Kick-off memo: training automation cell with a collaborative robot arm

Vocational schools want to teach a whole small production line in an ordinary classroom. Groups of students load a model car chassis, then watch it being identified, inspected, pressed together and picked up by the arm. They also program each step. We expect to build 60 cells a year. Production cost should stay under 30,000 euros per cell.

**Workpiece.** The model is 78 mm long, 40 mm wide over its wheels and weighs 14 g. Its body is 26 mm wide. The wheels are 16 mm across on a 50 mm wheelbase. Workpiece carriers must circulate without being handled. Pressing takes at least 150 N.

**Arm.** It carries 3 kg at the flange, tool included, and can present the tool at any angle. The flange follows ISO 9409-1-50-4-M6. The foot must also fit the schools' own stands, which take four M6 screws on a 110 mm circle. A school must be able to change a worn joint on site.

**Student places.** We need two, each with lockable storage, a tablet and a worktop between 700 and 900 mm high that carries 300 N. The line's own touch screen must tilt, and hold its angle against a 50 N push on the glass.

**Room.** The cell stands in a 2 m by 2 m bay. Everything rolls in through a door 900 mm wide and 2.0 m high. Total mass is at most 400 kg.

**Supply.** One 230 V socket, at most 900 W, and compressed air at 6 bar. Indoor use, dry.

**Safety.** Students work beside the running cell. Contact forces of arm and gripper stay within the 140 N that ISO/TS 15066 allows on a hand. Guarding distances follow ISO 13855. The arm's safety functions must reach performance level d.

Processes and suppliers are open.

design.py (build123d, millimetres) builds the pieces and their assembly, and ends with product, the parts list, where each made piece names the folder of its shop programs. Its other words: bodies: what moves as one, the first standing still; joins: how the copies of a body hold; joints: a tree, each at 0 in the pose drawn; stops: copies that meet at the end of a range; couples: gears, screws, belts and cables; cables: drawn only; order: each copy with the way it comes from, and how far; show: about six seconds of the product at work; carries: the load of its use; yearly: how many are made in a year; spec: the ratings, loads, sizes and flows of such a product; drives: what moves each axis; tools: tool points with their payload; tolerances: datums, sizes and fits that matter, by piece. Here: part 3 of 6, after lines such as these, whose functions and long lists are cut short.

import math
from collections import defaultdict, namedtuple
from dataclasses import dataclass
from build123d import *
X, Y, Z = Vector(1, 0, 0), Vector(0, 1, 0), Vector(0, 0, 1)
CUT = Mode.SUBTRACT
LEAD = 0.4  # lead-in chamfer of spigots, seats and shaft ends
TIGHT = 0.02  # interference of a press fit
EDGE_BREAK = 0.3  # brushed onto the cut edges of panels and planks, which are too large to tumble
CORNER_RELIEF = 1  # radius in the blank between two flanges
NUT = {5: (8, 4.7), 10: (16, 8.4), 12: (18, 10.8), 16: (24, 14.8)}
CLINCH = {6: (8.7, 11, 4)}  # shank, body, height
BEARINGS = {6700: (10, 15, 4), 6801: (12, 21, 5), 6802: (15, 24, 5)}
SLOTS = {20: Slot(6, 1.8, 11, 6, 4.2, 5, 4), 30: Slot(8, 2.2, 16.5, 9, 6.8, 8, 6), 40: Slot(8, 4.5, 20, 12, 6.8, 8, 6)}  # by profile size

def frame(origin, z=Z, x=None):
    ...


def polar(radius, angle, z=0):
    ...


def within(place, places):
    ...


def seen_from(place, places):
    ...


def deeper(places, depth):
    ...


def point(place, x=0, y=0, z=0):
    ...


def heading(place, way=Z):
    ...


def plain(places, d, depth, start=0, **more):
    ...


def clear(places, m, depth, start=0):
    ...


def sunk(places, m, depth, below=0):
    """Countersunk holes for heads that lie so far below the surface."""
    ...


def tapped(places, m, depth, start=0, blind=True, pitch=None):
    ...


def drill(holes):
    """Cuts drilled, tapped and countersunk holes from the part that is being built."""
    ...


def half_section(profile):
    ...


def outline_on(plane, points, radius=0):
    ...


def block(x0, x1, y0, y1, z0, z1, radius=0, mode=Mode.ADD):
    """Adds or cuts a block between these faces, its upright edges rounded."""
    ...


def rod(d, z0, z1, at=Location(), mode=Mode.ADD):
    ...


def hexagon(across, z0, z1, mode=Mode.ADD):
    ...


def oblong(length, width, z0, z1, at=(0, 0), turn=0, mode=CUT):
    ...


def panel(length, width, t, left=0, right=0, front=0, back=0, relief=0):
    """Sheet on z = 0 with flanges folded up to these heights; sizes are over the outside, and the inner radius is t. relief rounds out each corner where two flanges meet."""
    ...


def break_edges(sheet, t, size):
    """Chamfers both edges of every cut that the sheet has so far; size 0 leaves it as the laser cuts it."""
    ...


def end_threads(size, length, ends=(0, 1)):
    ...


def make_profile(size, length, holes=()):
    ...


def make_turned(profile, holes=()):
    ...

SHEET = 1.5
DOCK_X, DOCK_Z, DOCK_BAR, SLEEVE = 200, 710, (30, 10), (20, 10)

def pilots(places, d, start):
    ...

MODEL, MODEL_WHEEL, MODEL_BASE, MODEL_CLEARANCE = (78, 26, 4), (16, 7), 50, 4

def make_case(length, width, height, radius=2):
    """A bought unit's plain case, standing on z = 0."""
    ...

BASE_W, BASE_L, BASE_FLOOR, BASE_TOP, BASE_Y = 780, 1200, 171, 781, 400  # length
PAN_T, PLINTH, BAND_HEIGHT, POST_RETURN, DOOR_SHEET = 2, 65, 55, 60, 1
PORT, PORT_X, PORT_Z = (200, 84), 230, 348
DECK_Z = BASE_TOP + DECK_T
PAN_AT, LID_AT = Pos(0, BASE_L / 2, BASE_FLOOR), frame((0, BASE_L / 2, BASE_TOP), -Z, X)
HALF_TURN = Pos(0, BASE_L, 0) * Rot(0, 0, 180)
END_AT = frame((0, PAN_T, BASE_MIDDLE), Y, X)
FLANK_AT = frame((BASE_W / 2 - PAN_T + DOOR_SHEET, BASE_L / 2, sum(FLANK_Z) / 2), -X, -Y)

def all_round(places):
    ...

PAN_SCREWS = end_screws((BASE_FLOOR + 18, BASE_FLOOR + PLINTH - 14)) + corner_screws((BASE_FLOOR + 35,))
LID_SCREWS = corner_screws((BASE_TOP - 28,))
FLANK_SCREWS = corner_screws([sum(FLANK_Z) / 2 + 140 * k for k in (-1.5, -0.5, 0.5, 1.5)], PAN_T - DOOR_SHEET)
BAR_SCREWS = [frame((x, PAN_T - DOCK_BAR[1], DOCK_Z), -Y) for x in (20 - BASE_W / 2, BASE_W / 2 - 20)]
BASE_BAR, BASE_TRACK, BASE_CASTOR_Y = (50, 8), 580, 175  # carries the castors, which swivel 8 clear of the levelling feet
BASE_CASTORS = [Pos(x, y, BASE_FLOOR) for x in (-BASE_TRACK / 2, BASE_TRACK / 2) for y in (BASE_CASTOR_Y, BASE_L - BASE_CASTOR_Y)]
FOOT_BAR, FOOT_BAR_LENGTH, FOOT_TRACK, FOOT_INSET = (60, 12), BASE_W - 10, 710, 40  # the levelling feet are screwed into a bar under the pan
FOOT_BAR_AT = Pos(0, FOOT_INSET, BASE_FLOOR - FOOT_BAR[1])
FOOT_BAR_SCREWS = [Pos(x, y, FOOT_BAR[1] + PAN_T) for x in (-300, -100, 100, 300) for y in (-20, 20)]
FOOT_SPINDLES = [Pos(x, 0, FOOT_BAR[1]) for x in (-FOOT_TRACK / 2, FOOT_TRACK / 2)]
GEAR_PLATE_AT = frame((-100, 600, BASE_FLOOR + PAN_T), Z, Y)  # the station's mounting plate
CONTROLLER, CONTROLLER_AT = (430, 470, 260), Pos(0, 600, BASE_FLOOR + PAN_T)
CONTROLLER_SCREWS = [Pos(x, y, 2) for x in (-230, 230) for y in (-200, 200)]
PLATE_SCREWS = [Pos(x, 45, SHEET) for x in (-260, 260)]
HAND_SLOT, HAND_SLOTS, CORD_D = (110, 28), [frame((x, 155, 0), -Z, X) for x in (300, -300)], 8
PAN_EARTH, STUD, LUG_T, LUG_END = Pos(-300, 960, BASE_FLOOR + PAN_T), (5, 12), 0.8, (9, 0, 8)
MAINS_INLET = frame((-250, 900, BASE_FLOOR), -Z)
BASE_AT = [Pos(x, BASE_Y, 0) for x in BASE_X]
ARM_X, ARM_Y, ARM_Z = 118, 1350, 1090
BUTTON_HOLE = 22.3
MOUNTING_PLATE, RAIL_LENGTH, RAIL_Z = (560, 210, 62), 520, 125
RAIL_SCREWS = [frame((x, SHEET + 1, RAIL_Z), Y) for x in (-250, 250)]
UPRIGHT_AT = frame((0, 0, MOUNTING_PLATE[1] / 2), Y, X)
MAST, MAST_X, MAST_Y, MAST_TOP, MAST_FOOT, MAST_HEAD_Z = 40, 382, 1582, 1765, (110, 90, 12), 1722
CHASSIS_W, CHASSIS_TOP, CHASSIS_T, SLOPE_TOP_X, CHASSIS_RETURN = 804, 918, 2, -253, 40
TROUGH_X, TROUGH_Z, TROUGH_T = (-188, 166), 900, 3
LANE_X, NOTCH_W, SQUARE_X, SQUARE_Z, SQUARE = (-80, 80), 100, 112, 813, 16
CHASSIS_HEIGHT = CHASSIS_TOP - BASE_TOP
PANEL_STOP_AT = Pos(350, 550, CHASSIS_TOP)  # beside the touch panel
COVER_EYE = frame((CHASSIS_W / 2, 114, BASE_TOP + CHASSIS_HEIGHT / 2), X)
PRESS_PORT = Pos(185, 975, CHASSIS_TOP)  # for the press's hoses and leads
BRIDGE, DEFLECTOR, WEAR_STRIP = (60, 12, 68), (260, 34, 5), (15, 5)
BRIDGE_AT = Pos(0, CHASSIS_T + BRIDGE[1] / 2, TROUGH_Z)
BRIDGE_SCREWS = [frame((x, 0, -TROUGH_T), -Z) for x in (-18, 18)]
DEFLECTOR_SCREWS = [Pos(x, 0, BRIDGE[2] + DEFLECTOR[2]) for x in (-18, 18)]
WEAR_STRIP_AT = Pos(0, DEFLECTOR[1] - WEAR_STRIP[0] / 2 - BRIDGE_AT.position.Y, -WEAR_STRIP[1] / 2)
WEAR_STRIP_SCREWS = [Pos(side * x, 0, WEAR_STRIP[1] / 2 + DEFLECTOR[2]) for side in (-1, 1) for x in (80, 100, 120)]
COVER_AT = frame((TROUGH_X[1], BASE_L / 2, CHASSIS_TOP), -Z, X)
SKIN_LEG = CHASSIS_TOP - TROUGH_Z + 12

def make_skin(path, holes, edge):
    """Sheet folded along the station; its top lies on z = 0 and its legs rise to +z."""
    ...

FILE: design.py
def make_cover(edge=EDGE_BREAK):
    t, wide = SHEET / 2, CHASSIS_W / 2 - TROUGH_X[1]
    holes = clear(seen_from(COVER_AT, [PANEL_POST_SCREW]), 8, SHEET) + clear(seen_from(COVER_AT, FRONT_RAIL_SCREWS + [BACKING_SCREW]), 6,
            SHEET) + plain(seen_from(COVER_AT, [PANEL_PORT, PRESS_PORT]), PANEL_PORT_D, SHEET)
    holes += plain(seen_from(COVER_AT, [PANEL_STOP_AT]), BUTTON_HOLE, SHEET) + clear(seen_from(COVER_AT, [COVER_EYE]), 8, SHEET)
    return make_skin([(t, SKIN_LEG), (t, t), (wide - t, t), (wide - t, CHASSIS_HEIGHT - 0.5)], holes, edge)


def make_stop_button():
    with BuildPart() as button:
        revolve(half_section([(0, -14), (11, -14), (11, 0), (15, 0), (15, 10), (10, 10), (10, 18), (20, 18), (20, 24), (14, 30), (0, 32)]), Axis.Z)
    return button.part


def make_reset_button():
    return make_turned([(0, -14), (11, -14), (11, 0), (15, 0), (15, 10, 1), (11.5, 10), (11.5, 9), (0, 9)])


def make_contact_block():
    with BuildPart() as contacts:
        block(-20, 20, -15, 15, -42, -SHEET, 2)
        rod(22, -15, -SHEET, mode=CUT)
    return contacts.part


def bridge_holes():
    return tapped(BRIDGE_SCREWS, 5, 10, TROUGH_T) + tapped(DEFLECTOR_SCREWS, 5, 10, DEFLECTOR[2])


def make_bridge():
    with BuildPart() as bridge:
        block(-BRIDGE[0] / 2, BRIDGE[0] / 2, -BRIDGE[1] / 2, BRIDGE[1] / 2, 0, BRIDGE[2])
        drill(bridge_holes())
    return bridge.part


def make_deflector():
    """Stops the carrier in the transfer fork, and guides it across to the other lane."""
    half, near, far = DEFLECTOR[0] / 2, -BRIDGE[1] / 2 - 2, DEFLECTOR[1] - BRIDGE[1] / 2 - 2
    with BuildPart() as plate:
        extrude(outline_on(Plane.XY, [(-45, near), (45, near), (half, far - 22), (half, far), (-half, far), (-half, far - 22)], 6), amount=DEFLECTOR[2])
        drill(clear(seen_from(Pos(0, 0, BRIDGE[2]), DEFLECTOR_SCREWS), 5, DEFLECTOR[2]) + clear(within(WEAR_STRIP_AT, WEAR_STRIP_SCREWS), 4, DEFLECTOR[2]))
    return plate.part


def wear_strip_holes():
    return tapped(WEAR_STRIP_SCREWS, 4, WEAR_STRIP[1], DEFLECTOR[2], blind=False)


def make_wear_strip():
    """Under the deflector's edge; the carrier's end slides along it."""
    with BuildPart() as strip:
        Box(DEFLECTOR[0], *WEAR_STRIP)
        drill(wear_strip_holes())
    return strip.part


# ---------------------------------------------------------------- conveyor; the origin is on the trough in the middle of the lane, and it runs toward +y
TRACK, DRUM_D, DRUM_Y, DRUM_Z, BELT_X, BELT_W, BELT_T = 80, 30, 558, 31.5, 27, 10, 1.5
RAIL_W, RAIL_H, GUIDE_W, GUIDE_H, HEAD_T, HEAD_OUTLINE = 20, 28, 4, 5.5, 8, (-85, 20, -DRUM_Z, 20.5)
TIE, TIE_Y, STOPPER_PLATE, STOPPER_STROKE = (60, 12), 503, (36, 165, 12), 10
STOPPER_Y = ((-155, 150), (-290, -55))  # of each lane
STOPPERS = (("tower stopper", "queue stopper"), ("press stopper", "pick stopper"))  # the queue stopper holds a carrier back until the press is empty
CARRIER, KEEL, CARRIER_R, TAG_SEAT, TAG_D = (100, 160, 14), (71, 6), 10, (20.2, 3), 20  # the tag is central, so that a carrier runs either way round
NEST, NEST_R, NEST_LEAD = (64, 42, 3), 3.5, 1  # the model lies across the lane, and the nest's walls locate its wheels to 1 mm
FINGER_ROOM, KEEL_LEAD = (22, 72, 8), 1  # the open fingers dip in beside the model; the keel's chamfer rides sideways onto the belts
STOP_GAP = CARRIER[1] / 2 + 4.5  # from the stopper's axis to the middle of the waiting carrier, which is over the tag reader
DRUM_RIM, BELT_GROOVES = DRUM_D + 2, [(DRUM_D, x - BELT_W / 2 - 0.5, x + BELT_W / 2 + 0.5) for x in (-BELT_X, BELT_X)]  # the grooves keep the belts on track
BELT_TOP = DRUM_Z + DRUM_D / 2 + BELT_T
NEST_FLOOR = KEEL[1] + CARRIER[2] - NEST[2]
LANE_RAIL_LENGTH = 2 * DRUM_Y - DRUM_D - 4
INNER_GUIDE = BASE_L - 2 * (DEFLECTOR[1] + CARRIER[1] + 6)  # length of the guide toward the other lane: it ends where the carriers cross
LANE_AT = [Pos(x, BASE_L / 2, TROUGH_Z) * Rot(0, 0, turn) for x, turn in zip(LANE_X, (0, 180))]
HEAD_BORE, HEAD_SEAT = 18, (BEARINGS[6801][1] - TIGHT / 2, BEARINGS[6801][2])
FLOATING_SEAT = (BEARINGS[6801][1] + TIGHT / 2, BEARINGS[6801][2] + 0.6)  # H7 with end room: each drum's bearing in the right head slides
HEAD_RAIL_SCREWS = [frame((x, 0, -RAIL_W), -Z) for x in (-50, -72)]
HEAD_TIE_SCREWS = [Pos(TIE_Y - DRUM_Y + x, TIE[1] / 2 - DRUM_Z, HEAD_T) for x in (-12, 12)]
GEARBOX, BELT_MOTOR, MOTOR_SHAFT = (-40, 18, 20, 33), (31.5, 52), (8, 15)
MOTOR_SCREWS = [Pos(x, y, GEARBOX[3]) for x in (-35, 13) for y in (-15, 15)]  # from outside, through the gearbox
TIE_SCREWS = [Pos(0, y, TIE[1]) for y in (-21, 21)]
STOPPER_END, STOPPER_SCREWS = 39, [Pos(0, y, STOPPER_PLATE[2]) for y in (28, -115)]
DRUM_SET_SCREW = frame((0, 13, TRACK / 2 - 4.5), Y)


def handed(places, hand):
    """The same places on the head's mirror image."""
    return [frame((hand * p.position.X, p.position.Y, p.position.Z), heading(p)) for p in places]


def head_holes(hand, motor=False):
    rail = tapped(handed(HEAD_RAIL_SCREWS, hand), 5, HEAD_T, RAIL_W, blind=False)
    return rail + clear(handed(HEAD_TIE_SCREWS, hand), 5, HEAD_T) + tapped(handed(MOTOR_SCREWS, hand) * motor, 4, HEAD_T, GEARBOX[3] - HEAD_T, blind=False)


def make_conveyor_head(hand, motor=False):
    """About the drum's axis; z = 0 is its inner face, and y is up. The carriers cross over all but the motor's."""
    seat, depth = FLOATING_SEAT if hand > 0 else HEAD_SEAT
    with BuildPart() as head:
        block(hand * HEAD_OUTLINE[0], hand * HEAD_OUTLINE[1], HEAD_OUTLINE[2], HEAD_OUTLINE[3] if motor else DRUM_RIM / 2, 0, HEAD_T, 3)
        rod(seat, 0, depth, mode=CUT)
        Hole(HEAD_BORE / 2)
        drill(head_holes(hand, motor))
    return head.part


def lane_rail_section():
    """x runs outward from the lane's middle, and y up from the drums' axis. The belt runs in a groove, which holds it while a carrier crosses."""
    inner, top = TRACK / 2 - RAIL_W, DRUM_D / 2
    with BuildSketch() as section:
        Polygon((inner, top - RAIL_H), (TRACK / 2, top - RAIL_H), (TRACK / 2, top + GUIDE_H), (TRACK / 2 - GUIDE_W, top + GUIDE_H),
                (TRACK / 2 - GUIDE_W, DRUM_RIM / 2), (inner, DRUM_RIM / 2), align=None)
        fillet(section.vertices(), 0.5)
        with Locations((BELT_X, top + BELT_T / 2)):
            Rectangle(BELT_W + 1, BELT_T, mode=CUT)
        for y0, y1 in ((5, top - 3), (top - RAIL_H + 3, -5)):
            with Locations((inner + RAIL_W / 2, (y0 + y1) / 2)):
                RectangleRounded(RAIL_W - 6, y1 - y0, 1, mode=CUT)
    return section.sketch


def lane_rail_holes():
    return clear([frame((TRACK / 2 - RAIL_W, 0, end * (DRUM_Y + p.position.X)), -X) for end in (-1, 1) for p in HEAD_RAIL_SCREWS], 5, RAIL_W)


def make_lane_rail(inner):
    with BuildPart() as rail:
        extrude(lane_rail_section(), amount=LANE_RAIL_LENGTH / 2, both=True)
        for z0, z1 in ((-DRUM_Y, -INNER_GUIDE / 2), (INNER_GUIDE / 2, DRUM_Y)) * inner:
            block(0, TRACK, DRUM_RIM / 2, DRUM_D, z0, z1, mode=CUT)
        drill(lane_rail_holes())
    return rail.part


def drum_profile():
    journal, half, end = (BEARINGS[6801][0] + TIGHT / 2) / 2, TRACK / 2, TRACK / 2 + BEARINGS[6801][2]
    side = [(journal, end, LEAD), (journal, half), (7, half), (7, half - 0.5), (DRUM_RIM / 2, half - 0.5, LEAD)]
    return [(0, -end), *[(r, -z, *cut) for r, z, *cut in side], *side[::-1], (0, end)]


def drum_holes():
    socket = plain([Pos(0, 0, TRACK / 2 + BEARINGS[6801][2])], 8, 15, ream=True, blind=True)
    return socket + tapped([DRUM_SET_SCREW], 4, DRUM_RIM / 2 - 2, 13 - DRUM_RIM / 2, blind=False)


def make_drum(holes=()):
    with BuildPart() as drum:
        add(make_turned(drum_profile(), holes))
        for d, z0, z1 in BELT_GROOVES:
            revolve(half_section([(d / 2, z0), (DRUM_RIM, z0), (DRUM_RIM, z1), (d / 2, z1)]), Axis.Z, mode=CUT)
    return drum.part


def make_belt():
    with BuildPart() as belt:
        with BuildSketch(Plane.YZ):
            SlotCenterToCenter(2 * DRUM_Y, DRUM_D + 2 * BELT_T)
            SlotCenterToCenter(2 * DRUM_Y, DRUM_D, mode=CUT)
        extrude(amount=BELT_W / 2, both=True)
    return belt.part


def tie_holes():
    ends = [frame((side * TRACK / 2, y, TIE[1] / 2), side * X) for side in (-1, 1) for y in (-12, 12)]
    return tapped(ends, 5, 10) + clear(TIE_SCREWS, 6, TIE[1]) + tapped([Pos(0, 0, TIE[1])], 8, TIE[1], blind=False, pitch=1)


def make_tie():
    with BuildPart() as tie:
        block(-TRACK / 2, TRACK / 2, -TIE[0] / 2, TIE[0] / 2, 0, TIE[1])
        drill(tie_holes())
    return tie.part


def stopper_plate_holes():
    top = STOPPER_PLATE[2]
    return clear(STOPPER_SCREWS, 6, top) + tapped([Pos(0, 0, top)], 16, top, blind=False, pitch=1.5) + tapped([Pos(0, -STOP_GAP, top)], 18, top, blind=False, pitch=1)


def make_stopper_plate():
    with BuildPart() as plate:
        block(-STOPPER_PLATE[0] / 2, STOPPER_PLATE[0] / 2, STOPPER_END - STOPPER_PLATE[1], STOPPER_END, 0, STOPPER_PLATE[2])
        drill(stopper_plate_holes())
    return plate.part


def make_barrel_sensor(d):
    """Screwed in to its collar, with its face 2 under the carrier."""
    with BuildPart() as sensor:
        rod(d, 1, BELT_TOP - 2)
        hexagon(d + 5, TIE[1], TIE[1] + 4)
    return sensor.part


def make_cylinder_barrel(bore, outside, thread, nose, length, stroke, piston_rod):
    """Its rod leaves at z = nose; the shoulder that it is screwed up to lies on z = 0."""
    with BuildPart() as barrel:
        rod(outside, -length, 0)
        rod(thread, 0, nose)
        rod(bore + 0.1, -stroke - 10, -4, mode=CUT)
        rod(piston_rod + 0.1, -4, nose, mode=CUT)
    return barrel.part


def make_piston(bore, stroke, piston_rod, tip):
    with BuildPart() as piston:
        rod(bore, -stroke - 10, -stroke - 4)
        rod(piston_rod, -stroke - 4, tip)
    return piston.part


STOPPER_TOP = BELT_TOP - 8


def make_stopper_barrel():
    with BuildPart() as barrel:
        rod(16, 1, TIE[1])
        hexagon(22, TIE[1], STOPPER_TOP)
        rod(16.1, STOPPER_TOP - STOPPER_STROKE - 10, STOPPER_TOP - 4, mode=CUT)
        rod(8.1, STOPPER_TOP - 4, STOPPER_TOP, mode=CUT)
    return barrel.part


def make_belt_motor():
    """z = 0 seats on the head, and the shaft points to -z; its spigot is centred in the bore behind the drum's bearing."""
    with BuildPart() as motor:
        block(*GEARBOX[:2], -GEARBOX[2], GEARBOX[2], 0, GEARBOX[3], 3)
        rod(BELT_MOTOR[0], 0, BELT_MOTOR[1], frame((GEARBOX[0], 0, GEARBOX[3] / 2), -X))
        rod(HEAD_BORE - TIGHT / 2, -2, 0)
        rod(MOTOR_SHAFT[0] + 0.05, -2, 20, mode=CUT)
        drill(clear(MOTOR_SCREWS, 4, GEARBOX[3]))
    return motor.part


def make_belt_motor_shaft():
    with BuildPart() as shaft:
        rod(MOTOR_SHAFT[0] - 0.02, -MOTOR_SHAFT[1], 19.9)
        block(-5, 5, 3, 5, -MOTOR_SHAFT[1], -3, mode=CUT)
    return shaft.part


def carrier_thread():
    return tapped([frame((0, 0, TAG_SEAT[1]), -Z)], 3, NEST_FLOOR - TAG_SEAT[1], blind=False)


def make_tag():
    with BuildPart() as tag:
        rod(TAG_D, 0, 2.5)
        drill(sunk([frame((0, 0, 0), -Z)], 3, 2.5))
    return tag.part


def nest_room():
    """What is cut from a face at z = 0 to take a model, and the fingers beside it."""
    with BuildPart() as room:
        for long, wide, deep in (NEST, FINGER_ROOM):
            block(-long / 2, long / 2, -wide / 2, wide / 2, -deep, 0, NEST_R)
        with BuildSketch(Plane.XY.offset(-NEST_LEAD)):
            RectangleRounded(*NEST[:2], NEST_R)
        extrude(amount=NEST_LEAD, taper=-45)
    return room.part


def make_carrier():
    with BuildPart() as carrier:
        block(-KEEL[0] / 2, KEEL[0] / 2, -CARRIER[1] / 2, CARRIER[1] / 2, 0, KEEL[1], CARRIER_R)
        chamfer(carrier.edges().group_by(Axis.Z)[0], KEEL_LEAD)
        block(-CARRIER[0] / 2, CARRIER[0] / 2, -CARRIER[1] / 2, CARRIER[1] / 2, KEEL[1], KEEL[1] + CARRIER[2], CARRIER_R)
        add(Pos(0, 0, KEEL[1] + CARRIER[2]) * nest_room(), mode=CUT)
        rod(TAG_SEAT[0], 0, TAG_SEAT[1], mode=CUT)
        drill(carrier_thread())
    return carrier.part


# ---------------------------------------------------------------- transfer between the lanes, one at each end; the origin is on the trough, in the middle of that end
LANE_PITCH = LANE_X[1] - LANE_X[0]
ENDS_AT = {"front": Pos(0, 0, TROUGH_Z), "rear": HALF_TURN * Pos(0, 0, TROUGH_Z)}
FORK_T, FORK_TOP, FORK_W, FORK_GAP, FORK_TIP, FORK_FLARE = 3, 60, 120, CARRIER[0] + 1, 140, (4, 15)
BLADE_W, BLADE_X, BLADE_Y, BLADE_END = 24, -35, 16, -45  # the fork's blade goes down through a slot in the trough
RODLESS, RODLESS_CAP, CARRIAGE, CARRIAGE_LUG = (25, 15), (20, 26), (50, 31, 23), 4  # sizes of barrel, end caps and carriage
RODLESS_AT = Pos(BLADE_X, BLADE_Y + FORK_T + CARRIAGE[1] / 2, -TROUGH_T - RODLESS_CAP[1] / 2)
RODLESS_SCREWS = [frame((side * (LANE_PITCH + CARRIAGE[0] + RODLESS_CAP[0]) / 2, 0, -RODLESS_CAP[1] / 2), -Z) for side in (-1, 1)]
CARRIAGE_AT, FORK_AT = RODLESS_AT * Pos(LANE_X[1], 0, 0), frame((LANE_X[1], 0, FORK_TOP), -Z, -X)
FORK_SCREWS = [frame((LANE_X[1] + BLADE_X + x, BLADE_Y + FORK_T + CARRIAGE_LUG, BLADE_END + 7), Y) for x in (-6, 6)]
SLIDE_BLOCK = (20, 50, DRUM_Z + DRUM_RIM / 2)  # level with the rails, it bears the carrier between them
SLIDE_BLOCK_SCREWS = [frame((0, y, -TROUGH_T), -Z) for y in (-15, 15)]
CROSSING_BLOCKS = [Pos(0, DEFLECTOR[1] + CARRIER[1] / 2, 0), *[Pos(x, 155, 0) for x in LANE_X]]


def fork_holes():
    return tapped(seen_from(FORK_AT, FORK_SCREWS), 3, FORK_T, CARRIAGE_LUG, blind=False)


def make_transfer_fork(holes=()):
    """One lane's belts run the carrier in between its tines, and the other's draw it out. Its top lies on z = 0."""
    back, root, gap = BLADE_Y + 2 * FORK_T, DEFLECTOR[1] - 1, FORK_GAP / 2
    tine = [(FORK_W / 2, back), (FORK_W / 2, FORK_TIP), (gap + FORK_FLARE[0], FORK_TIP), (gap, FORK_TIP - FORK_FLARE[1]), (gap, root)]
    with BuildPart() as fork:
        extrude(outline_on(Plane.XY, [*tine, *[(-x, y) for x, y in tine[::-1]]], 2), amount=FORK_T)
        add(Pos(-BLADE_X, (BLADE_Y + root) / 2) * panel(BLADE_W, root - BLADE_Y, FORK_T, front=FORK_TOP - BLADE_END))
        if holes:
            drill(holes)
    return fork.part


def make_transfer_cylinder():
    run, (wide, high), (long, cap) = (LANE_PITCH + CARRIAGE[0]) / 2, RODLESS, RODLESS_CAP
    with BuildPart() as cylinder:
        block(-run, run, -wide / 2, wide / 2, -high / 2, high / 2)
        for side in (-1, 1):
            block(side * run, side * (run + long), -wide / 2, wide / 2, -cap / 2, cap / 2, 1)
        drill(clear(RODLESS_SCREWS, 4, cap))
    return cylinder.part


def make_transfer_carriage():
    (long, wide, high), (y, z) = CARRIAGE, [size / 2 + 0.05 for size in RODLESS]
    with BuildPart() as carriage:
        Box(*CARRIAGE)
        block(-BLADE_W / 2, BLADE_W / 2, -wide / 2, CARRIAGE_LUG - wide / 2, BLADE_END - RODLESS_AT.position.Z, -high / 2)
        block(-long, long, -y, y, -z, z, mode=CUT)
        drill(clear(seen_from(CARRIAGE_AT, FORK_SCREWS), 3, CARRIAGE_LUG))
    return carriage.part


def slide_block_holes():
    return tapped(SLIDE_BLOCK_SCREWS, 5, 10, TROUGH_T)


def make_slide_block():
    with BuildPart() as slide:
        Box(*SLIDE_BLOCK, align=(Align.CENTER, Align.CENTER, Align.MIN))
        drill(slide_block_holes())
    return slide.part


# ---------------------------------------------------------------- set-down stand on the arm's deck, a quarter turn of the arm from the pick place
STAND_TRAY, STAND_SLOT, STAND_SEAT, STAND_SWING = (76, 84, 16), (MAST + 0.2, 4), (15, 4), 90  # the tray's slot clocks it on its post
STAND_OFFSET = 8  # from the tray's middle to the post, whose foot is screwed to two slots of the deck
STAND_LENGTH = TROUGH_Z + BELT_TOP + KEEL[1] + CARRIER[2] - STAND_TRAY[2] - MAST_FOOT[2] - DECK_Z
PICK_AT = BASE_AT[0] * LANE_AT[1] * Pos(0, STOPPER_Y[1][1] - STOP_GAP, BELT_TOP + NEST_FLOOR)
SET_DOWN_AT = Pos(ARM_X, ARM_Y) * Rot(0, 0, STAND_SWING) * Pos(-ARM_X, -ARM_Y) * PICK_AT
TRAY_AT, TRAY_SCREW = SET_DOWN_AT * Pos(-STAND_OFFSET, 0, NEST[2] - STAND_TRAY[2]), Pos(0, 0, STAND_SEAT[1])
STAND_AT = TRAY_AT * Pos(0, 0, -STAND_LENGTH - MAST_FOOT[2]) * Rot(0, 0, -90)


def tray_holes():
    return clear([TRAY_SCREW], 8, STAND_SEAT[1])


def make_set_down_tray():
    """About the top of its post."""
    (long, wide, thick), (slot, skirt) = STAND_TRAY, STAND_SLOT
    with BuildPart() as tray:
        block(STAND_OFFSET - long / 2, STAND_OFFSET + long / 2, -wide / 2, wide / 2, -skirt, thick, CARRIER_R)
        block(-long, long, -slot / 2, slot / 2, -skirt, 0, mode=CUT)
        add(Pos(STAND_OFFSET, 0, thick) * nest_room(), mode=CUT)
        rod(*STAND_SEAT, thick, mode=CUT)
        drill(tray_holes())
    return tray.part


# ---------------------------------------------------------------- inspection tower and press, about the waiting carrier's place on the trough
TOWER, TOWER_Z, TOWER_T, TOWER_LEG, ROOF_T = (190, 270), (88, 600), 3, 20, 5
TOWER_SCREW_Z, LAMP_D, LAMP_AT = (100, 345, 584), 56, Pos(50, -88, 600)
TOWER_AT, PRESS_AT = [lane * Pos(0, y - STOP_GAP, 0) for lane, (y, _) in zip(LANE_AT, STOPPER_Y)]
LEG_X, LEG_Y = [size / 2 - TOWER_T - TOWER_LEG / 2 for size in TOWER]
TOWER_LEGS = [Pos(x, y, 0) for x in (-LEG_X, LEG_X) for y in (-LEG_Y, LEG_Y)]
LEG_LENGTH = TOWER_Z[1] - ROOF_T
CAMERA_SCREWS = [Pos(x, y, ROOF_T) for x in (-10, 10) for y in (-10, 10)]
CAMERA_THREADS = tapped(CAMERA_SCREWS, 3, 5, ROOF_T)


def tower_screws(across):
    return [Pos(x, z, TOWER_T) for x in (-across, across) for z in TOWER_SCREW_Z]


def make_tower_cover(width, across):
    with BuildPart() as cover:
        block(-width / 2, width / 2, *TOWER_Z, 0, TOWER_T, 1)
        drill(plain(tower_screws(across), 5, TOWER_T))
    return cover.part


def make_tower_roof():
    with BuildPart() as roof:
        block(TOWER_T + 0.2 - TOWER[0] / 2, TOWER[0] / 2 - TOWER_T - 0.2, TOWER_T + 0.2 - TOWER[1] / 2, TOWER[1] / 2 - TOWER_T - 0.2, 0, ROOF_T, 1)
        drill(clear(within(Pos(0, 0, ROOF_T), TOWER_LEGS), 5, ROOF_T) + plain([Pos(0, 0, -LEG_LENGTH) * LAMP_AT], 20.2, ROOF_T) + clear(CAMERA_SCREWS, 3, ROOF_T))
    return roof.part


def make_lamp():
    with BuildPart() as lamp:
        with BuildSketch(Plane.XZ):
            with BuildLine():
                Polyline((0, LAMP_D / 2 + 2), (0, -14), (10, -14), (10, 0), (LAMP_D / 2, 0), (LAMP_D / 2, 2))
                CenterArc((0, 2), LAMP_D / 2, 0, 90)
            make_face()
        revolve(axis=Axis.Z)
    return lamp.part


def make_inspection_camera():
    with BuildPart() as camera:
        block(-15, 15, -15, 15, -45, 0, 2)
        rod(32, -90, -45)
        drill(CAMERA_THREADS)
    return camera.part


def make_ring_light():
    return make_turned([(16, -90), (16, -78), (22, -78), (22, -84), (45, -84), (45, -104), (26, -104), (22, -90)])


PRESS_POST, PRESS_X, PRESS_HEIGHT, CROSSHEAD, PRESS_GUIDE_Z = 30, 66, 470, (162, 50, 10), 230
PRESS_STROKE, PRESS_BORE, PRESS_ROD, RAM_D, PAD = 80, 20, 8, 12, (26, 10)
PRESS_REACH = PRESS_STROKE - 2  # the pad meets the model with stroke in hand

PAD_Z = BELT_TOP + NEST_FLOOR + MODEL_CLEARANCE + MODEL[2] + PRESS_REACH
GUARD_TOP, GUARD_T, GUARD_WASHER = PRESS_HEIGHT - 1, 3, (6.4, 18, 1.6)  # up to the crosshead: no finger gets between ram and cylinder
GUARD_CORNER = (11, 30)  # cut from the upper corners, clear of the swinging hand; the guards still lap the uprights by 19
# A hood covers both lanes from the press to the rear end, and a light curtain watches its one mouth from just over the rails' guides.
# ISO 13855: curtain 12 ms, relay 10 ms and venting 35 ms ask for 2000 x 0.057 = 114 mm, and the beams lie 129 from the pad.
# ISO 13857: under the beams, slide blocks leave slots of 19 at most, which ask for 120 mm.
PASSAGE_W, PASSAGE_H = 110, BELT_TOP + NEST_FLOOR + MODEL_WHEEL[0] + 3  # for the carrier
PRESS_Y = PRESS_AT.position.Y
HOOD_X, HOOD_Y, HOOD_POST, HOOD_POST_X = (-175, 163), (PRESS_Y - 135, BASE_L + GUARD_T + 1), 12, 144
HOOD_AT = frame((sum(HOOD_X) / 2, sum(HOOD_Y) / 2, TROUGH_Z + PASSAGE_H + GUARD_T), -Z, X)
HOOD_POSTS = [Pos(x, y, TROUGH_Z) for x in (-HOOD_POST_X, HOOD_POST_X) for y in (HOOD_Y[0] + 25, PRESS_Y + 38)]
HOOD_POST_SCREWS = [frame((0, 0, -TROUGH_T), -Z), Pos(0, 0, PASSAGE_H + GUARD_T + GUARD_WASHER[2])]
CURTAIN, CURTAIN_X = (24, 15, 120), 146
CURTAIN_Y = HOOD_Y[0] - CURTAIN[1] / 2 - 0.5
CURTAIN_AT = [Pos(side * CURTAIN_X, CURTAIN_Y, TROUGH_Z) * Rot(0, 0, 90 + 90 * side) for side in (-1, 1)]
CURTAIN_SCREWS = [frame((x, 0, -TROUGH_T), -Z) for x in (-8, 8)]
CURTAIN_THREADS = tapped(CURTAIN_SCREWS, 3, 7, TROUGH_T)
SLIDE_BLOCKS = [*[end * at for end in ENDS_AT.values() for at in CROSSING_BLOCKS], *[Pos(x, CURTAIN_Y - 12, TROUGH_Z) for x in LANE_X],
                Pos(0, CURTAIN_Y, TROUGH_Z) * Rot(0, 0, 90)]
GUARD_SCREWS = [Pos(x, z, GUARD_T) for x in (-PRESS_X, PRESS_X) for z in (190, 317, GUARD_TOP - 45)]  # the hood lifts under them, and holds the guards' feet
PRESS_BARREL = (27, 22, 18, 117)  # outside, thread, nose and length
PRESS_INLET = frame((-PRESS_BARREL[0] / 2, 0, 9 - PRESS_BARREL[3]), -X, Z)
PRESS_INLET_THREAD = tapped([PRESS_INLET], 9.73, 6, pitch=0.907)  # G1/8
PRESS_VALVE = (45, 22, 30)
PRESS_TOP = PRESS_HEIGHT + CROSSHEAD[2]
PRESS_TIP = PRESS_HEIGHT - 28  # where the piston rod ends
CROSSHEAD_SCREWS = [Pos(x, 0, CROSSHEAD[2]) for x in (-PRESS_X, PRESS_X)]
PRESS_GUIDE = (2 * PRESS_X - PRESS_POST, 30, 20)
GUIDE_BLOCK_SCREWS = [frame((side * (PRESS_X + PRESS_POST / 2), 0, PRESS_GUIDE[2] / 2), side * X) for side in (-1, 1)]


def crosshead_holes():
    return clear(CROSSHEAD_SCREWS, 8, CROSSHEAD[2]) + tapped([Pos(0, 0, CROSSHEAD[2])], 22, CROSSHEAD[2], blind=False, pitch=1.5)


def make_crosshead():
    with BuildPart() as crosshead:
        block(-CROSSHEAD[0] / 2, CROSSHEAD[0] / 2, -CROSSHEAD[1] / 2, CROSSHEAD[1] / 2, 0, CROSSHEAD[2], 4)
        drill(crosshead_holes())
    return crosshead.part


def press_guide_holes():
    return tapped(GUIDE_BLOCK_SCREWS, 6, 17, PRESS_POST) + plain([Pos(0, 0, PRESS_GUIDE[2])], RAM_D + 0.1, PRESS_GUIDE[2], ream=True)


def make_press_guide():
    with BuildPart() as guide:
        block(-PRESS_GUIDE[0] / 2, PRESS_GUIDE[0] / 2, -PRESS_GUIDE[1] / 2, PRESS_GUIDE[1] / 2, 0, PRESS_GUIDE[2])
        drill(press_guide_holes())
    return guide.part


def make_press_guard():
    with BuildPart() as guard:
        block(-CROSSHEAD[0] / 2, CROSSHEAD[0] / 2, 0, GUARD_TOP, 0, GUARD_T, 3)
        block(-PASSAGE_W / 2, PASSAGE_W / 2, -10, PASSAGE_H, 0, GUARD_T, GUARD_T, CUT)
        for side in (-1, 1):
            block(side * (CROSSHEAD[0] / 2 - GUARD_CORNER[0]), side * CROSSHEAD[0], GUARD_TOP - GUARD_CORNER[1], GUARD_TOP + 10, 0, GUARD_T, GUARD_T, CUT)
        drill(plain(GUARD_SCREWS, 7, GUARD_T))
    return guard.part


def make_guard_hood():
    """Stands on the trough, notched round the press; its roof lies on z = 0."""
    high, notch = PASSAGE_H + GUARD_T, point(HOOD_AT.inverse() * PRESS_AT)
    half = PRESS_POST / 2 + GUARD_T + 0.5
    with BuildPart() as hood:
        add(panel(HOOD_X[1] - HOOD_X[0], HOOD_Y[1] - HOOD_Y[0], GUARD_T, high, high, high))
        block(notch.X - CROSSHEAD[0] / 2 - 2, HOOD_X[1] - HOOD_X[0], notch.Y - half, notch.Y + half, 0, high, 2, CUT)
        drill(plain(seen_from(HOOD_AT, [post * HOOD_POST_SCREWS[1] for post in HOOD_POSTS]), 8, GUARD_T, GUARD_WASHER[2]))
    return hood.part


def hood_post_holes():
    return tapped([frame((0, 0, 0), -Z), Pos(0, 0, PASSAGE_H)], 6, 16)


def make_hood_post():
    with BuildPart() as post:
        rod(HOOD_POST, 0, PASSAGE_H)
        drill(hood_post_holes())
    return post.part


def make_light_curtain():
    """Sender or receiver on its foot; the window looks along x."""
    with BuildPart() as stick:
        add(make_case(*CURTAIN))
        block(CURTAIN[0] / 2 - 0.5, CURTAIN[0], -4, 4, BELT_TOP + KEEL[1], CURTAIN[2] - 2, mode=CUT)
        drill(CURTAIN_THREADS)
    return stick.part


def make_press_cylinder():
    with BuildPart() as cylinder:
        add(make_cylinder_barrel(PRESS_BORE, *PRESS_BARREL, PRESS_STROKE + 4, PRESS_ROD))
        drill(PRESS_INLET_THREAD)
    return cylinder.part


def make_press_valve():
    """Its banjo screws into the cylinder's upper port, so that it vents the down stroke with no hose between."""
    long, wide, high = PRESS_VALVE
    with BuildPart() as valve:
        rod(PRESS_INLET_THREAD[0].tap, -5, 0)
        hexagon(14, 0, 5)
        block(-8, long - 8, -wide / 2, wide / 2, 5, high + 5, 2)
    return valve.part


def press_post_holes():
    return end_threads(PRESS_POST, PRESS_HEIGHT) + clear([frame((PRESS_POST / 2, 0, PRESS_GUIDE_Z + PRESS_GUIDE[2] / 2), X)], 6, PRESS_POST)


RAM_LENGTH = PRESS_TIP + 12 - PAD_Z - PAD[1]


def ram_holes():
    return tapped([Pos(0, 0, RAM_LENGTH)], PRESS_ROD, 14) + tapped([frame((0, 0, 0), -Z)], 6, 12)


def make_ram():
    with BuildPart() as ram:
        rod(RAM_D, 0, RAM_LENGTH)
        drill(ram_holes())
    return ram.part


def pad_profile():
    return [(0, 0), (PAD[0] / 2, 0, 1), (PAD[0] / 2, PAD[1], 1), (0, PAD[1])]


def pad_holes():
    return sunk([frame((0, 0, 0), -Z)], 6, PAD[1])


# ---------------------------------------------------------------- touch panel, in the station's coordinates
PANEL, PANEL_TILT, PANEL_PIVOT, PANEL_WINDOW, BEZEL = (260, 243, 86), 24, (269, 290, 1228), (198, 142), (214, 158, 6)
PANEL_POST, PANEL_POST_X, BRACKET, BRACKET_BACK, WASHER_T, CORNER = 40, 190, (43, 5), 33, 1, (30, 14, 1.5)
FRONT_RAIL, FRONT_RAIL_AT = 200, frame((190, 25, CHASSIS_TOP + 20), X, Y)
PANEL_POST_LENGTH = PANEL_PIVOT[2] - PANEL_POST / 2 - CHASSIS_TOP
CROSS_LENGTH = PANEL[0] + 2 * WASHER_T
CROSS_SEAT = (15, SLOTS[PANEL_POST].depth)  # counterbore through the slot's lips: the screw bears on the profile's core
CROSS_SEAT_AT = frame((PANEL_POST / 2, 0, CROSS_LENGTH / 2), X)
PANEL_POST_SCREW = frame((PANEL_POST_X, PANEL_PIVOT[1], CHASSIS_TOP - SHEET), -Z)
BACKING, BACKING_AT = (228, 60, 8), Pos(TROUGH_X[1] + 4, PANEL_PIVOT[1], CHASSIS_TOP - SHEET - 8)  # under the cover, from fold to fold
BACKING_SCREW = Pos(CHASSIS_W / 2 - 16, PANEL_PIVOT[1], CHASSIS_TOP)
PANEL_PORT_D, PANEL_LEAD_D = 16, 10
PANEL_PORT = Pos(PANEL_POST_X + 5, PANEL_PIVOT[1] - 45, CHASSIS_TOP)
FRONT_RAIL_SCREWS = [frame((190 + x, 25, CHASSIS_TOP - SHEET), -Z) for x in (30, FRONT_RAIL - 30)]
PANEL_NORMAL = polar(1, PANEL_TILT).rotate(Axis.X, 90)
PANEL_AT = frame(Vector(PANEL_PIVOT) + PANEL_NORMAL * PANEL[2] / 2, -PANEL_NORMAL, Y)
PIVOT_NUTS = [frame((side * (PANEL[0] / 2 - SHEET), 0, PANEL[2] / 2), -side * X) for side in (-1, 1)]
BEZEL_SCREWS = [Pos(x, y, SHEET) for x in (-70, 70) for y in (-75, 75)]
BEZEL_THREADS = tapped(BEZEL_SCREWS, 3, 4.7, SHEET, blind=False)
PANEL_LID_AT = frame((0, 0, PANEL[2]), -Z, X)
PANEL_LID_SCREWS = [frame((x, side * PANEL[1] / 2, PANEL[2] - 12), side * Y) for x in (-85, 85) for side in (-1, 1)]
PANEL_LEADS = [Pos(x, 88, PANEL[2]) for x in (-95, -70)]
DISC_SPRING = (6.2, 12.5, 0.7, 0.8)  # bore, outside, thickness and fitted height, 1 when free: each presses its friction washer with 600 N


def backing_holes():
    return clear(seen_from(BACKING_AT, [PANEL_POST_SCREW]), 8, BACKING[2], -BACKING[2]) + tapped(seen_from(BACKING_AT, [BACKING_SCREW]), 6, BACKING[2], SHEET,
            blind=False)


def make_backing_bar():
    with BuildPart() as bar:
        block(0, BACKING[0], -BACKING[1] / 2, BACKING[1] / 2, 0, BACKING[2])
        drill(backing_holes())
    return bar.part


def make_panel_housing(edge=EDGE_BREAK):
    with BuildPart() as housing:
        add(panel(*PANEL[:2], SHEET, *[PANEL[2]] * 4, CORNER_RELIEF))
        break_edges(housing, SHEET, edge)
        block(-PANEL_WINDOW[0] / 2, PANEL_WINDOW[0] / 2, -PANEL_WINDOW[1] / 2, PANEL_WINDOW[1] / 2, 0, SHEET, 1, CUT)
        drill(plain(PIVOT_NUTS, CLINCH[6][0], SHEET) + clear(BEZEL_SCREWS, 3, SHEET) + clear(PANEL_LID_SCREWS, 4.2, SHEET))
    return housing.part


def make_panel_lid(edge=EDGE_BREAK):
    with BuildPart() as lid:
        add(panel(PANEL[0] - 2 * SHEET - 1, PANEL[1] - 2 * SHEET, SHEET, 0, 0, 22, 22))
        break_edges(lid, SHEET, edge)
        drill(pilots(seen_from(PANEL_LID_AT, PANEL_LID_SCREWS), 4.2, SHEET) + plain(seen_from(PANEL_LID_AT, PANEL_LEADS), PANEL_LEAD_D, SHEET))
    return lid.part


def make_touch_panel():
    with BuildPart() as unit:
        block(-BEZEL[0] / 2, BEZEL[0] / 2, -BEZEL[1] / 2, BEZEL[1] / 2, -BEZEL[2], 0, 3)
        block(1 - PANEL_WINDOW[0] / 2, PANEL_WINDOW[0] / 2 - 1, 1 - PANEL_WINDOW[1] / 2, PANEL_WINDOW[1] / 2 - 1, 0, 45, 3)
        block(-77, 77, -47, 47, -BEZEL[2], 2 - BEZEL[2], mode=CUT)
        drill(BEZEL_THREADS)
    return unit.part


def make_touch_screen():
    with BuildPart() as screen:
        block(-76, 76, -46, 46, 0.5 - BEZEL[2], 2 - BEZEL[2])
    return screen.part


def make_panel_corner():
    """Wraps the housing's corner, which lies on the z axis."""
    side, top, t = CORNER
    with BuildPart() as corner:
        extrude(outline_on(Plane.XY, [(0, 0), (0, -side), (t, -side), (t, t), (-top, t), (-top, 0)]), amount=PANEL[2] / 2, both=True)
        fillet(corner.edges().filter_by(Axis.Z).sort_by_distance((9, 9, 0))[0], t)
    return corner.part


def make_panel_bracket():
    """About the pivot, with the cross profile at -x."""
    reach = PANEL_PIVOT[0] - PANEL_POST_X
    with BuildPart() as bracket:
        block(-reach - BRACKET_BACK, 0, -BRACKET[0] / 2, BRACKET[0] / 2, 0, BRACKET[1])
        rod(BRACKET[0], 0, BRACKET[1])
        drill(clear([Pos(0, 0, BRACKET[1])], 6, BRACKET[1]) + clear([Pos(-reach, 0, BRACKET[1])], 8, BRACKET[1]))
    return bracket.part


def make_disc_spring():
    bore, outside, t, high = DISC_SPRING
    return make_turned([(outside / 2, 0), (outside / 2, t), (bore / 2, high), (bore / 2, high - t)])


def cross_profile_holes():
    return end_threads(PANEL_POST, CROSS_LENGTH) + clear([CROSS_SEAT_AT], 8, PANEL_POST - CROSS_SEAT[1], CROSS_SEAT[1])


def make_cross_profile():
    with BuildPart() as profile:
        add(make_profile(PANEL_POST, CROSS_LENGTH))
        rod(CROSS_SEAT[0], -CROSS_SEAT[1], 0, CROSS_SEAT_AT, CUT)
        drill(cross_profile_holes())
    return profile.part


STOPPERS_AT = [lane * Pos(0, y, 0) for lane, stops in zip(LANE_AT, STOPPER_Y) for y in stops]
TIES_AT = [lane * Pos(0, end * TIE_Y, 0) for lane in LANE_AT for end in (-1, 1)]


def trough_nuts():
    places = [p for at in STOPPERS_AT for p in within(at, STOPPER_SCREWS)] + [p for at in TIES_AT for p in within(at, TIE_SCREWS)]
    return [frame((p.position.X, p.position.Y, 0), -Z) for p in places]


MOTOR_X, TROUGH_PORT_D = TRACK / 2 + HEAD_T + GEARBOX[3] / 2, 16
TROUGH_PORTS = [*[lane * Pos(-MOTOR_X, 438, 0) for lane in LANE_AT], Pos(-150, 435, 0)]  # motors and tower


def trough_threads():
    return tapped([Pos(0, 0, TROUGH_T - TROUGH_Z) * end * RODLESS_AT * p for end in ENDS_AT.values() for p in RODLESS_SCREWS], 4, TROUGH_T, RODLESS_CAP[1], blind=False)


def make_trough():
    on_top = lambda places: [Pos(p.position.X, p.position.Y, TROUGH_T) for p in places]
    units = TIES_AT + STOPPERS_AT + [at * Pos(0, -STOP_GAP, 0) for at in STOPPERS_AT]
    with BuildPart() as trough:
        block(*TROUGH_X, CHASSIS_T, BASE_L - CHASSIS_T, 0, TROUGH_T)
        drill(clear(on_top(within(TOWER_AT, TOWER_LEGS) + all_round(within(BRIDGE_AT, BRIDGE_SCREWS))), 5, TROUGH_T) + clear(on_top(within(PRESS_AT, CROSSHEAD_SCREWS)),
                8, TROUGH_T))
        drill(plain(on_top(units), 12, TROUGH_T) + plain(on_top(TROUGH_PORTS), TROUGH_PORT_D, TROUGH_T) + plain(trough_nuts(), CLINCH[6][0], TROUGH_T))
        drill(clear(on_top([at * p for at in SLIDE_BLOCKS for p in SLIDE_BLOCK_SCREWS]), 5, TROUGH_T) + clear(on_top(HOOD_POSTS), 6, TROUGH_T) + trough_threads())
        drill(clear(on_top([at * p for at in CURTAIN_AT for p in CURTAIN_SCREWS]), 3, TROUGH_T) + plain(on_top(CURTAIN_AT), 6, TROUGH_T))
        for end in ENDS_AT.values():
            oblong(LANE_PITCH + BLADE_W + 8, FORK_T + 2, 0, TROUGH_T, tuple(point(end, BLADE_X, BLADE_Y + FORK_T / 2))[:2])
    return trough.part


# ---------------------------------------------------------------- where every copy goes, in the order of assembly
PLACES, BODIES = defaultdict(list), defaultdict(list, frame=[])
JOINS, JOINTS, STOPS, COUPLES, DRIVES, CABLES, ORDER = [], [], [], [], [], [], []


def numbers(vector):
    return [round(v, 4) + 0 for v in vector]


class Bench:
    """A place where pieces are put together. Places and ways are given in its own coordinates."""

    def __init__(self, at=Location(), body="frame", steps=None):
        self.at, self.body, self.steps = at, body, [] if steps is None else steps

    def beside(self, at, body=None):
        """The same bench, with other coordinates."""
        return Bench(self.at * at, body or self.body, self.steps)

    def aside(self, at=Location(), body=None):
        """A new bench for a group."""
        return Bench(self.at * at, body or self.body)

    def set(self, name, places, body=None):
        places = places if isinstance(places, list) else [places]
        names = [f"{name}-{len(PLACES[name]) + k + 1}" for k in range(len(places))]
        PLACES[name] += within(self.at, places)
        BODIES[body or self.body] += names
        return names

    def step(self, names, way, travel, then=()):
        """then: the further moves outward, where the way is not straight."""
        moves = {"path": [numbers(heading(self.at, move)) for move in (way * travel, *then)]} if then else {"from": numbers(heading(self.at, way)), "travel": travel}
        self.steps.append({"put": names, **moves})

    def put(self, name, places, way=Z, travel=150, body=None, then=(), **joins):
        names = self.set(name, places, body)
        self.step(names, way, travel, then)
        JOINS.extend([copy, other, how] for how, other in joins.items() for copy in names)
        return names if isinstance(places, list) else names[0]

    def unit(self, parts, places, way=Z, travel=150):
        """The parts of one bought unit, as {name: body}, in one step."""
        names = [copy for name, body in parts.items() for copy in self.set(name, places, body)]
        self.step(names, way, travel)
        return names

    def wind(self, name, place, how="wound"):
        names = self.set(name, place)
        self.steps.append({"put": names, "in_place": how})
        return names[0]

    def fasten(self, name, places, body=None, travel=30, then=()):
        """Each comes in along its own axis."""
        names, by_way = self.set(name, places, body), defaultdict(list)
        for copy, p in zip(names, places):
            by_way[tuple(numbers(heading(p)))].append(copy)
        for way, copies in by_way.items():
            self.step(copies, Vector(way), travel, then)
        return names

    def screw(self, kind, m, length, places, body=None, travel=None, then=(), lock=None):
        """Screws on the arm are set in thread lock; beside acrylic and polycarbonate a nylon patch takes its place."""
        lock = lock or "thread lock" * (self.body in ARM_BODIES or body in ARM_BODIES)
        return self.fasten(f"{kind} screw {'' if kind == 'Tapping' else 'M'}{m}x{length}" + f" with {lock}" * bool(lock), places, body, travel or length + 10, then)

    def mount(self, name, group, way=Z, travel=150, then=()):
        ORDER.append({"group": name, "steps": group.steps})
        self.step(["@" + name], way, travel, then)

    def joint(self, name, kind, on, moves, at, axis, span=None, **more):
        JOINTS.append({"name": name, "type": kind, "on": on, "moves": moves, "at": numbers(point(self.at, *at)), "axis": numbers(heading(self.at, axis)),
                       **({"range": span} if span else {}), **more})

    def slot_nuts(self, size, screws, under, along, travel):
        """One for each screw, slid in from the slot's end; under is what the screws clamp."""
        places = [frame(point(p, 0, 0, -under - SLOTS[size].lip), heading(p), along) for p in screws]
        for p in sorted(places, key=lambda p: p.position.dot(along)):
            self.put(f"Slot nut {size}", p, along, travel)


def fit_castors(bench, kind, places, m, sheet, bar, **way_in):
    bench.put(f"{kind} castor bar", [Pos(0, p.position.Y, p.position.Z - bar[1]) for p in places[:2]], -Z, 30)
    for p in deeper(places, bar[1]):
        bench.unit({f"{kind} castor fork": None, f"{kind} castor wheel": None}, p * Rot(0, 0, 90 if p.position.Y > 200 else -90), -Z, 30)
    bench.fasten(f"Nut M{m}", deeper(places, -sheet), **way_in)


def fit_earth(bench, place, sheet, t):
    """A clinch stud, with the earth wire's lug on the bare sheet."""
    stud = bench.beside(place)
    stud.put("Earth stud", Pos(0, 0, -t), -Z, 20, press=sheet)
    stud.put("Earth lug", Location(), Z, 20)
    stud.put("Earth nut", Pos(0, 0, LUG_T), Z, 20)


def fit_button(bench, button, contacts, place):
    bench.fasten(button, [place])
    bench.put(contacts, place, -heading(place), 20)


def fit_rail_units(bench, units):
    """Rail and units, about the mounting plate's heel."""
    rail = bench.put("Equipment rail", frame((0, SHEET, RAIL_Z), Y, X), Y, 60)
    bench.screw("Tapping", 4.2, 9.5, RAIL_SCREWS)
    for name, x in units:
        bench.put(name, frame((x, SHEET, RAIL_Z), Y, X), Y, 60, snap=rail)


def build_base(bench, robot):
    """Pan, ends and top are spot welded where their flanges lap, and coated as one; the gear goes in by the open flanks."""
    pan, ends = bench.put("Base pan", PAN_AT), []
    for turn in (Location(), HALF_TURN):
        end = bench.aside(turn)
        ends.append(end.put("Base end", END_AT))
        JOINS.extend([nut, ends[-1], "press"] for nut in end.fasten("Clinch nut M6", [frame(point(p, 0, 0, -DOCK_BAR[1] - SHEET), Y) for p in BAR_SCREWS]))
        bench.mount(f"base end {len(PLACES['Base end'])}", end, Z, 100)
    lid = bench.put("Base top", LID_AT)
    JOINS.extend([sheet, other, "weld"] for sheet in ends for other in (pan, lid))
    bench.screw("Tapping", 4.8, 13, PAN_SCREWS + LID_SCREWS)
    for turn, sheet in zip((Location(), HALF_TURN), ends):
        bench.beside(turn).put("Port cover", frame((PORT_X, PAN_T, PORT_Z), -Y, X), -Y, 30, snap=sheet)
    fit_earth(bench, PAN_EARTH, pan, PAN_T)
    fit_castors(bench, "Base", BASE_CASTORS, 12, PAN_T, BASE_BAR, travel=PLINTH + 5, then=[X * BASE_W])
    bench.fasten("Cable gland" if robot else "Blanking plug", [MAINS_INLET])
    bench.fasten("Gland nut", [Pos(0, 0, PAN_T) * Pos(MAINS_INLET.position)])
    if robot:
        for turn in (Location(), HALF_TURN):
            bar = bench.beside(turn * FOOT_BAR_AT)
            bar.put("Foot bar", Location(), -Z, 30)
            bar.screw("Cap", 6, 12, FOOT_BAR_SCREWS, travel=PLINTH + 20, then=[Y * 100, X * BASE_W])
            for p in FOOT_SPINDLES:
                foot = bar.aside(p)
                foot.put("Levelling foot", Pos(0, 0, -BASE_FLOOR))
                foot.put("Nut M16", Pos(0, 0, -FOOT_BAR[1] - NUT[16][1]), Z, 60)
                bar.mount(f"foot {len(PLACES['Levelling foot'])}", foot, -Z, 50)
        bench.put("Arm controller", CONTROLLER_AT, Z, PLINTH + 5, then=[X * BASE_W])
        bench.screw("Tapping", 4.8, 13, within(CONTROLLER_AT, CONTROLLER_SCREWS))
    else:
        gear = bench.beside(GEAR_PLATE_AT)
        gear.put("Mounting plate", UPRIGHT_AT, Z, PLINTH + 5, then=[Y * BASE_W])
        gear.screw("Tapping", 4.8, 13, PLATE_SCREWS)
        fit_rail_units(gear, STATION_UNITS)


def close_base(bench):
    for turn in (Location(), HALF_TURN):
        side = bench.beside(turn)
        flank = side.put("Base flank", FLANK_AT, X, 30)
        side.put("Edge guard", within(FLANK_AT, HAND_SLOTS), X, 8, snap=flank)
    bench.screw("Tapping", 4.8, 13, FLANK_SCREWS)


BELT_PER_DEGREE = math.radians((DRUM_D + BELT_T) / 2)
LANE_ENDS, HALF_RUN, LIFT = ("rear", "front"), BASE_L / 2 - DEFLECTOR[1] - CARRIER[1] / 2, 60
TO_FORK, TO_PICK = [HALF_RUN - first + STOP_GAP for first, _ in STOPPER_Y], STOPPER_Y[1][1] - STOPPER_Y[1][0]


def drum_turn(travel):
    return round(travel / BELT_PER_DEGREE, 2)


def build_stopper(lane, name, y):
    stop = lane.beside(Pos(0, y, 0))
    stop.put("Stopper plate", Location(), Z, 70)
    stop.screw("Cap", 6, 20, STOPPER_SCREWS)
    barrel, = stop.set("Stopper cylinder", Location())
    pin, = stop.set("Stopper pin", Pos(0, 0, STOPPER_TOP), name)
    stop.step([barrel, pin], Z, 60)
    stop.fasten("Tag reader", [Pos(0, -STOP_GAP, 0)], travel=60)
    stop.joint(name, "slide", "frame", name, (0, 0, STOPPER_TOP), Z, [0, STOPPER_STROKE])
    DRIVES.append({"joint": name, "by": [barrel, pin], "rated": 100, "peak": 120, "speed": 60})


def build_lane(top, k):
    name, lane = "AB"[k], top.aside(LANE_AT[k])
    drive, idle, carrier = f"drive drum {name}", f"idle drum {name}", f"carrier {name}"
    head_at = lambda side, end: frame((side * TRACK / 2, end * DRUM_Y, DRUM_Z), side * X, side * Y)
    bearing = lambda end: {"Drum bearing outer ring": "frame", "Drum bearing inner ring": drive if end > 0 else idle}
    sides, rings, drums = {}, [], {}
    for side in (1, -1):
        bench = sides[side] = lane.aside()
        bench.put("Inner lane rail" if side > 0 else "Lane rail", frame((0, 0, DRUM_Z), -side * Y, side * X))
        for end in (1, -1):
            head = bench.aside(head_at(side, end))
            plate = head.put("Motor head" if side < 0 < end else "Right head" if side == end else "Left head", Location())
            if side != end:
                outer, inner = head.unit(bearing(end), Location(), -Z, 20)
                JOINS.append([outer, plate, "press"])
                rings.append((inner, end))
            bench.mount(f"head {name} {side} {end}", head, side * X, 30)
            bench.beside(head_at(side, end)).screw("Cap", 5, 25, handed(HEAD_RAIL_SCREWS, side * end))
    lane.mount(f"side {name} 1", sides[1])
    for end in (1, -1):
        drum = lane.aside(body=drive if end > 0 else idle)
        drums[end] = drum.put("Drive drum" if end > 0 else "Idle drum", frame((0, end * DRUM_Y, DRUM_Z), -X, Y))
        _, inner = drum.unit(bearing(end), head_at(end, end), end * X, 20)
        rings.append((inner, end))
        lane.mount(f"drum {name} {end}", drum, -X, 30)
    lane.put("Lane tie", [Pos(0, end * TIE_Y, 0) for end in (1, -1)], -X, 30)
    belts = [lane.wind("Belt", Pos(side * BELT_X, 0, DRUM_Z), "threaded") for side in (1, -1)]  # welded endless in place; drawn as stretched
    lane.mount(f"side {name} 2", sides[-1], -X, 30)
    JOINS.extend([ring, drums[end], "press"] for ring, end in rings)
    for side in (1, -1):
        for end in (1, -1):
            lane.beside(head_at(side, end)).screw("Cap", 5, 16, handed(HEAD_TIE_SCREWS, side * end))
    motor = lane.beside(head_at(-1, 1) * Pos(0, 0, HEAD_T) * Rot(0, 0, 180))
    case, shaft = motor.unit({"Belt motor": None, "Belt motor shaft": drive}, Location(), Z, 30)
    motor.screw("Cap", 4, 40, MOTOR_SCREWS)
    lane.beside(frame((0, DRUM_Y, DRUM_Z), -X, Y)).screw("Set", 4, 10, [DRUM_SET_SCREW], drive, lock="thread lock")
    top.mount(f"lane {name}", lane, Z, 80)
    lane = top.beside(LANE_AT[k])
    for end in (1, -1):
        lane.screw("Cap", 6, 20, within(Pos(0, end * TIE_Y, 0), TIE_SCREWS))
        lane.fasten("End sensor", [Pos(0, end * TIE_Y, 0)], travel=60)
    for stopper, y in zip(STOPPERS[k], STOPPER_Y[k]):
        build_stopper(lane, stopper, y)
    waiting = STOPPER_Y[k][0] - STOP_GAP
    load = lane.aside(Pos(0, waiting, BELT_TOP), carrier)
    pallet = load.put("Carrier", Location())
    load.put("Carrier tag", Pos(0, 0, 0.5), -Z, 20)
    load.screw("Countersunk", 3, 10, [frame((0, 0, 0.5), -Z)])
    load.put("Model chassis", Pos(0, 0, NEST_FLOOR), Z, 30, **({"body": "model"} if k else {"rests": pallet}))
    top.mount(f"carrier {name}", load, Z, 60)
    lane.joint(f"conveyor {name}", "slide", f"{LANE_ENDS[k]} transfer", carrier, (0, waiting, BELT_TOP), Y, [-HALF_RUN - waiting, TO_FORK[k]], lifts_off=True)
    lane.joint(drive, "hinge", "frame", drive, (0, DRUM_Y, DRUM_Z), -X, [drum_turn(-HALF_RUN - waiting), drum_turn(TO_FORK[k])])
    lane.joint(idle, "hinge", "frame", idle, (0, -DRUM_Y, DRUM_Z), -X)
    # the carrier rides on the belts by friction, and they slip under it while a stopper holds it
    COUPLES.append({"follows": f"conveyor {name}", "drive": drive, "ratio": round(BELT_PER_DEGREE, 5), "between": [pallet, drums[1]], "belt": belts[0]})
    COUPLES.append({"follows": idle, "drive": drive, "between": [drums[-1], drums[1]], "belt": belts[1]})
    DRIVES.append({"joint": drive, "by": [case, shaft], "rated": 1, "peak": 2, "speed": 360})
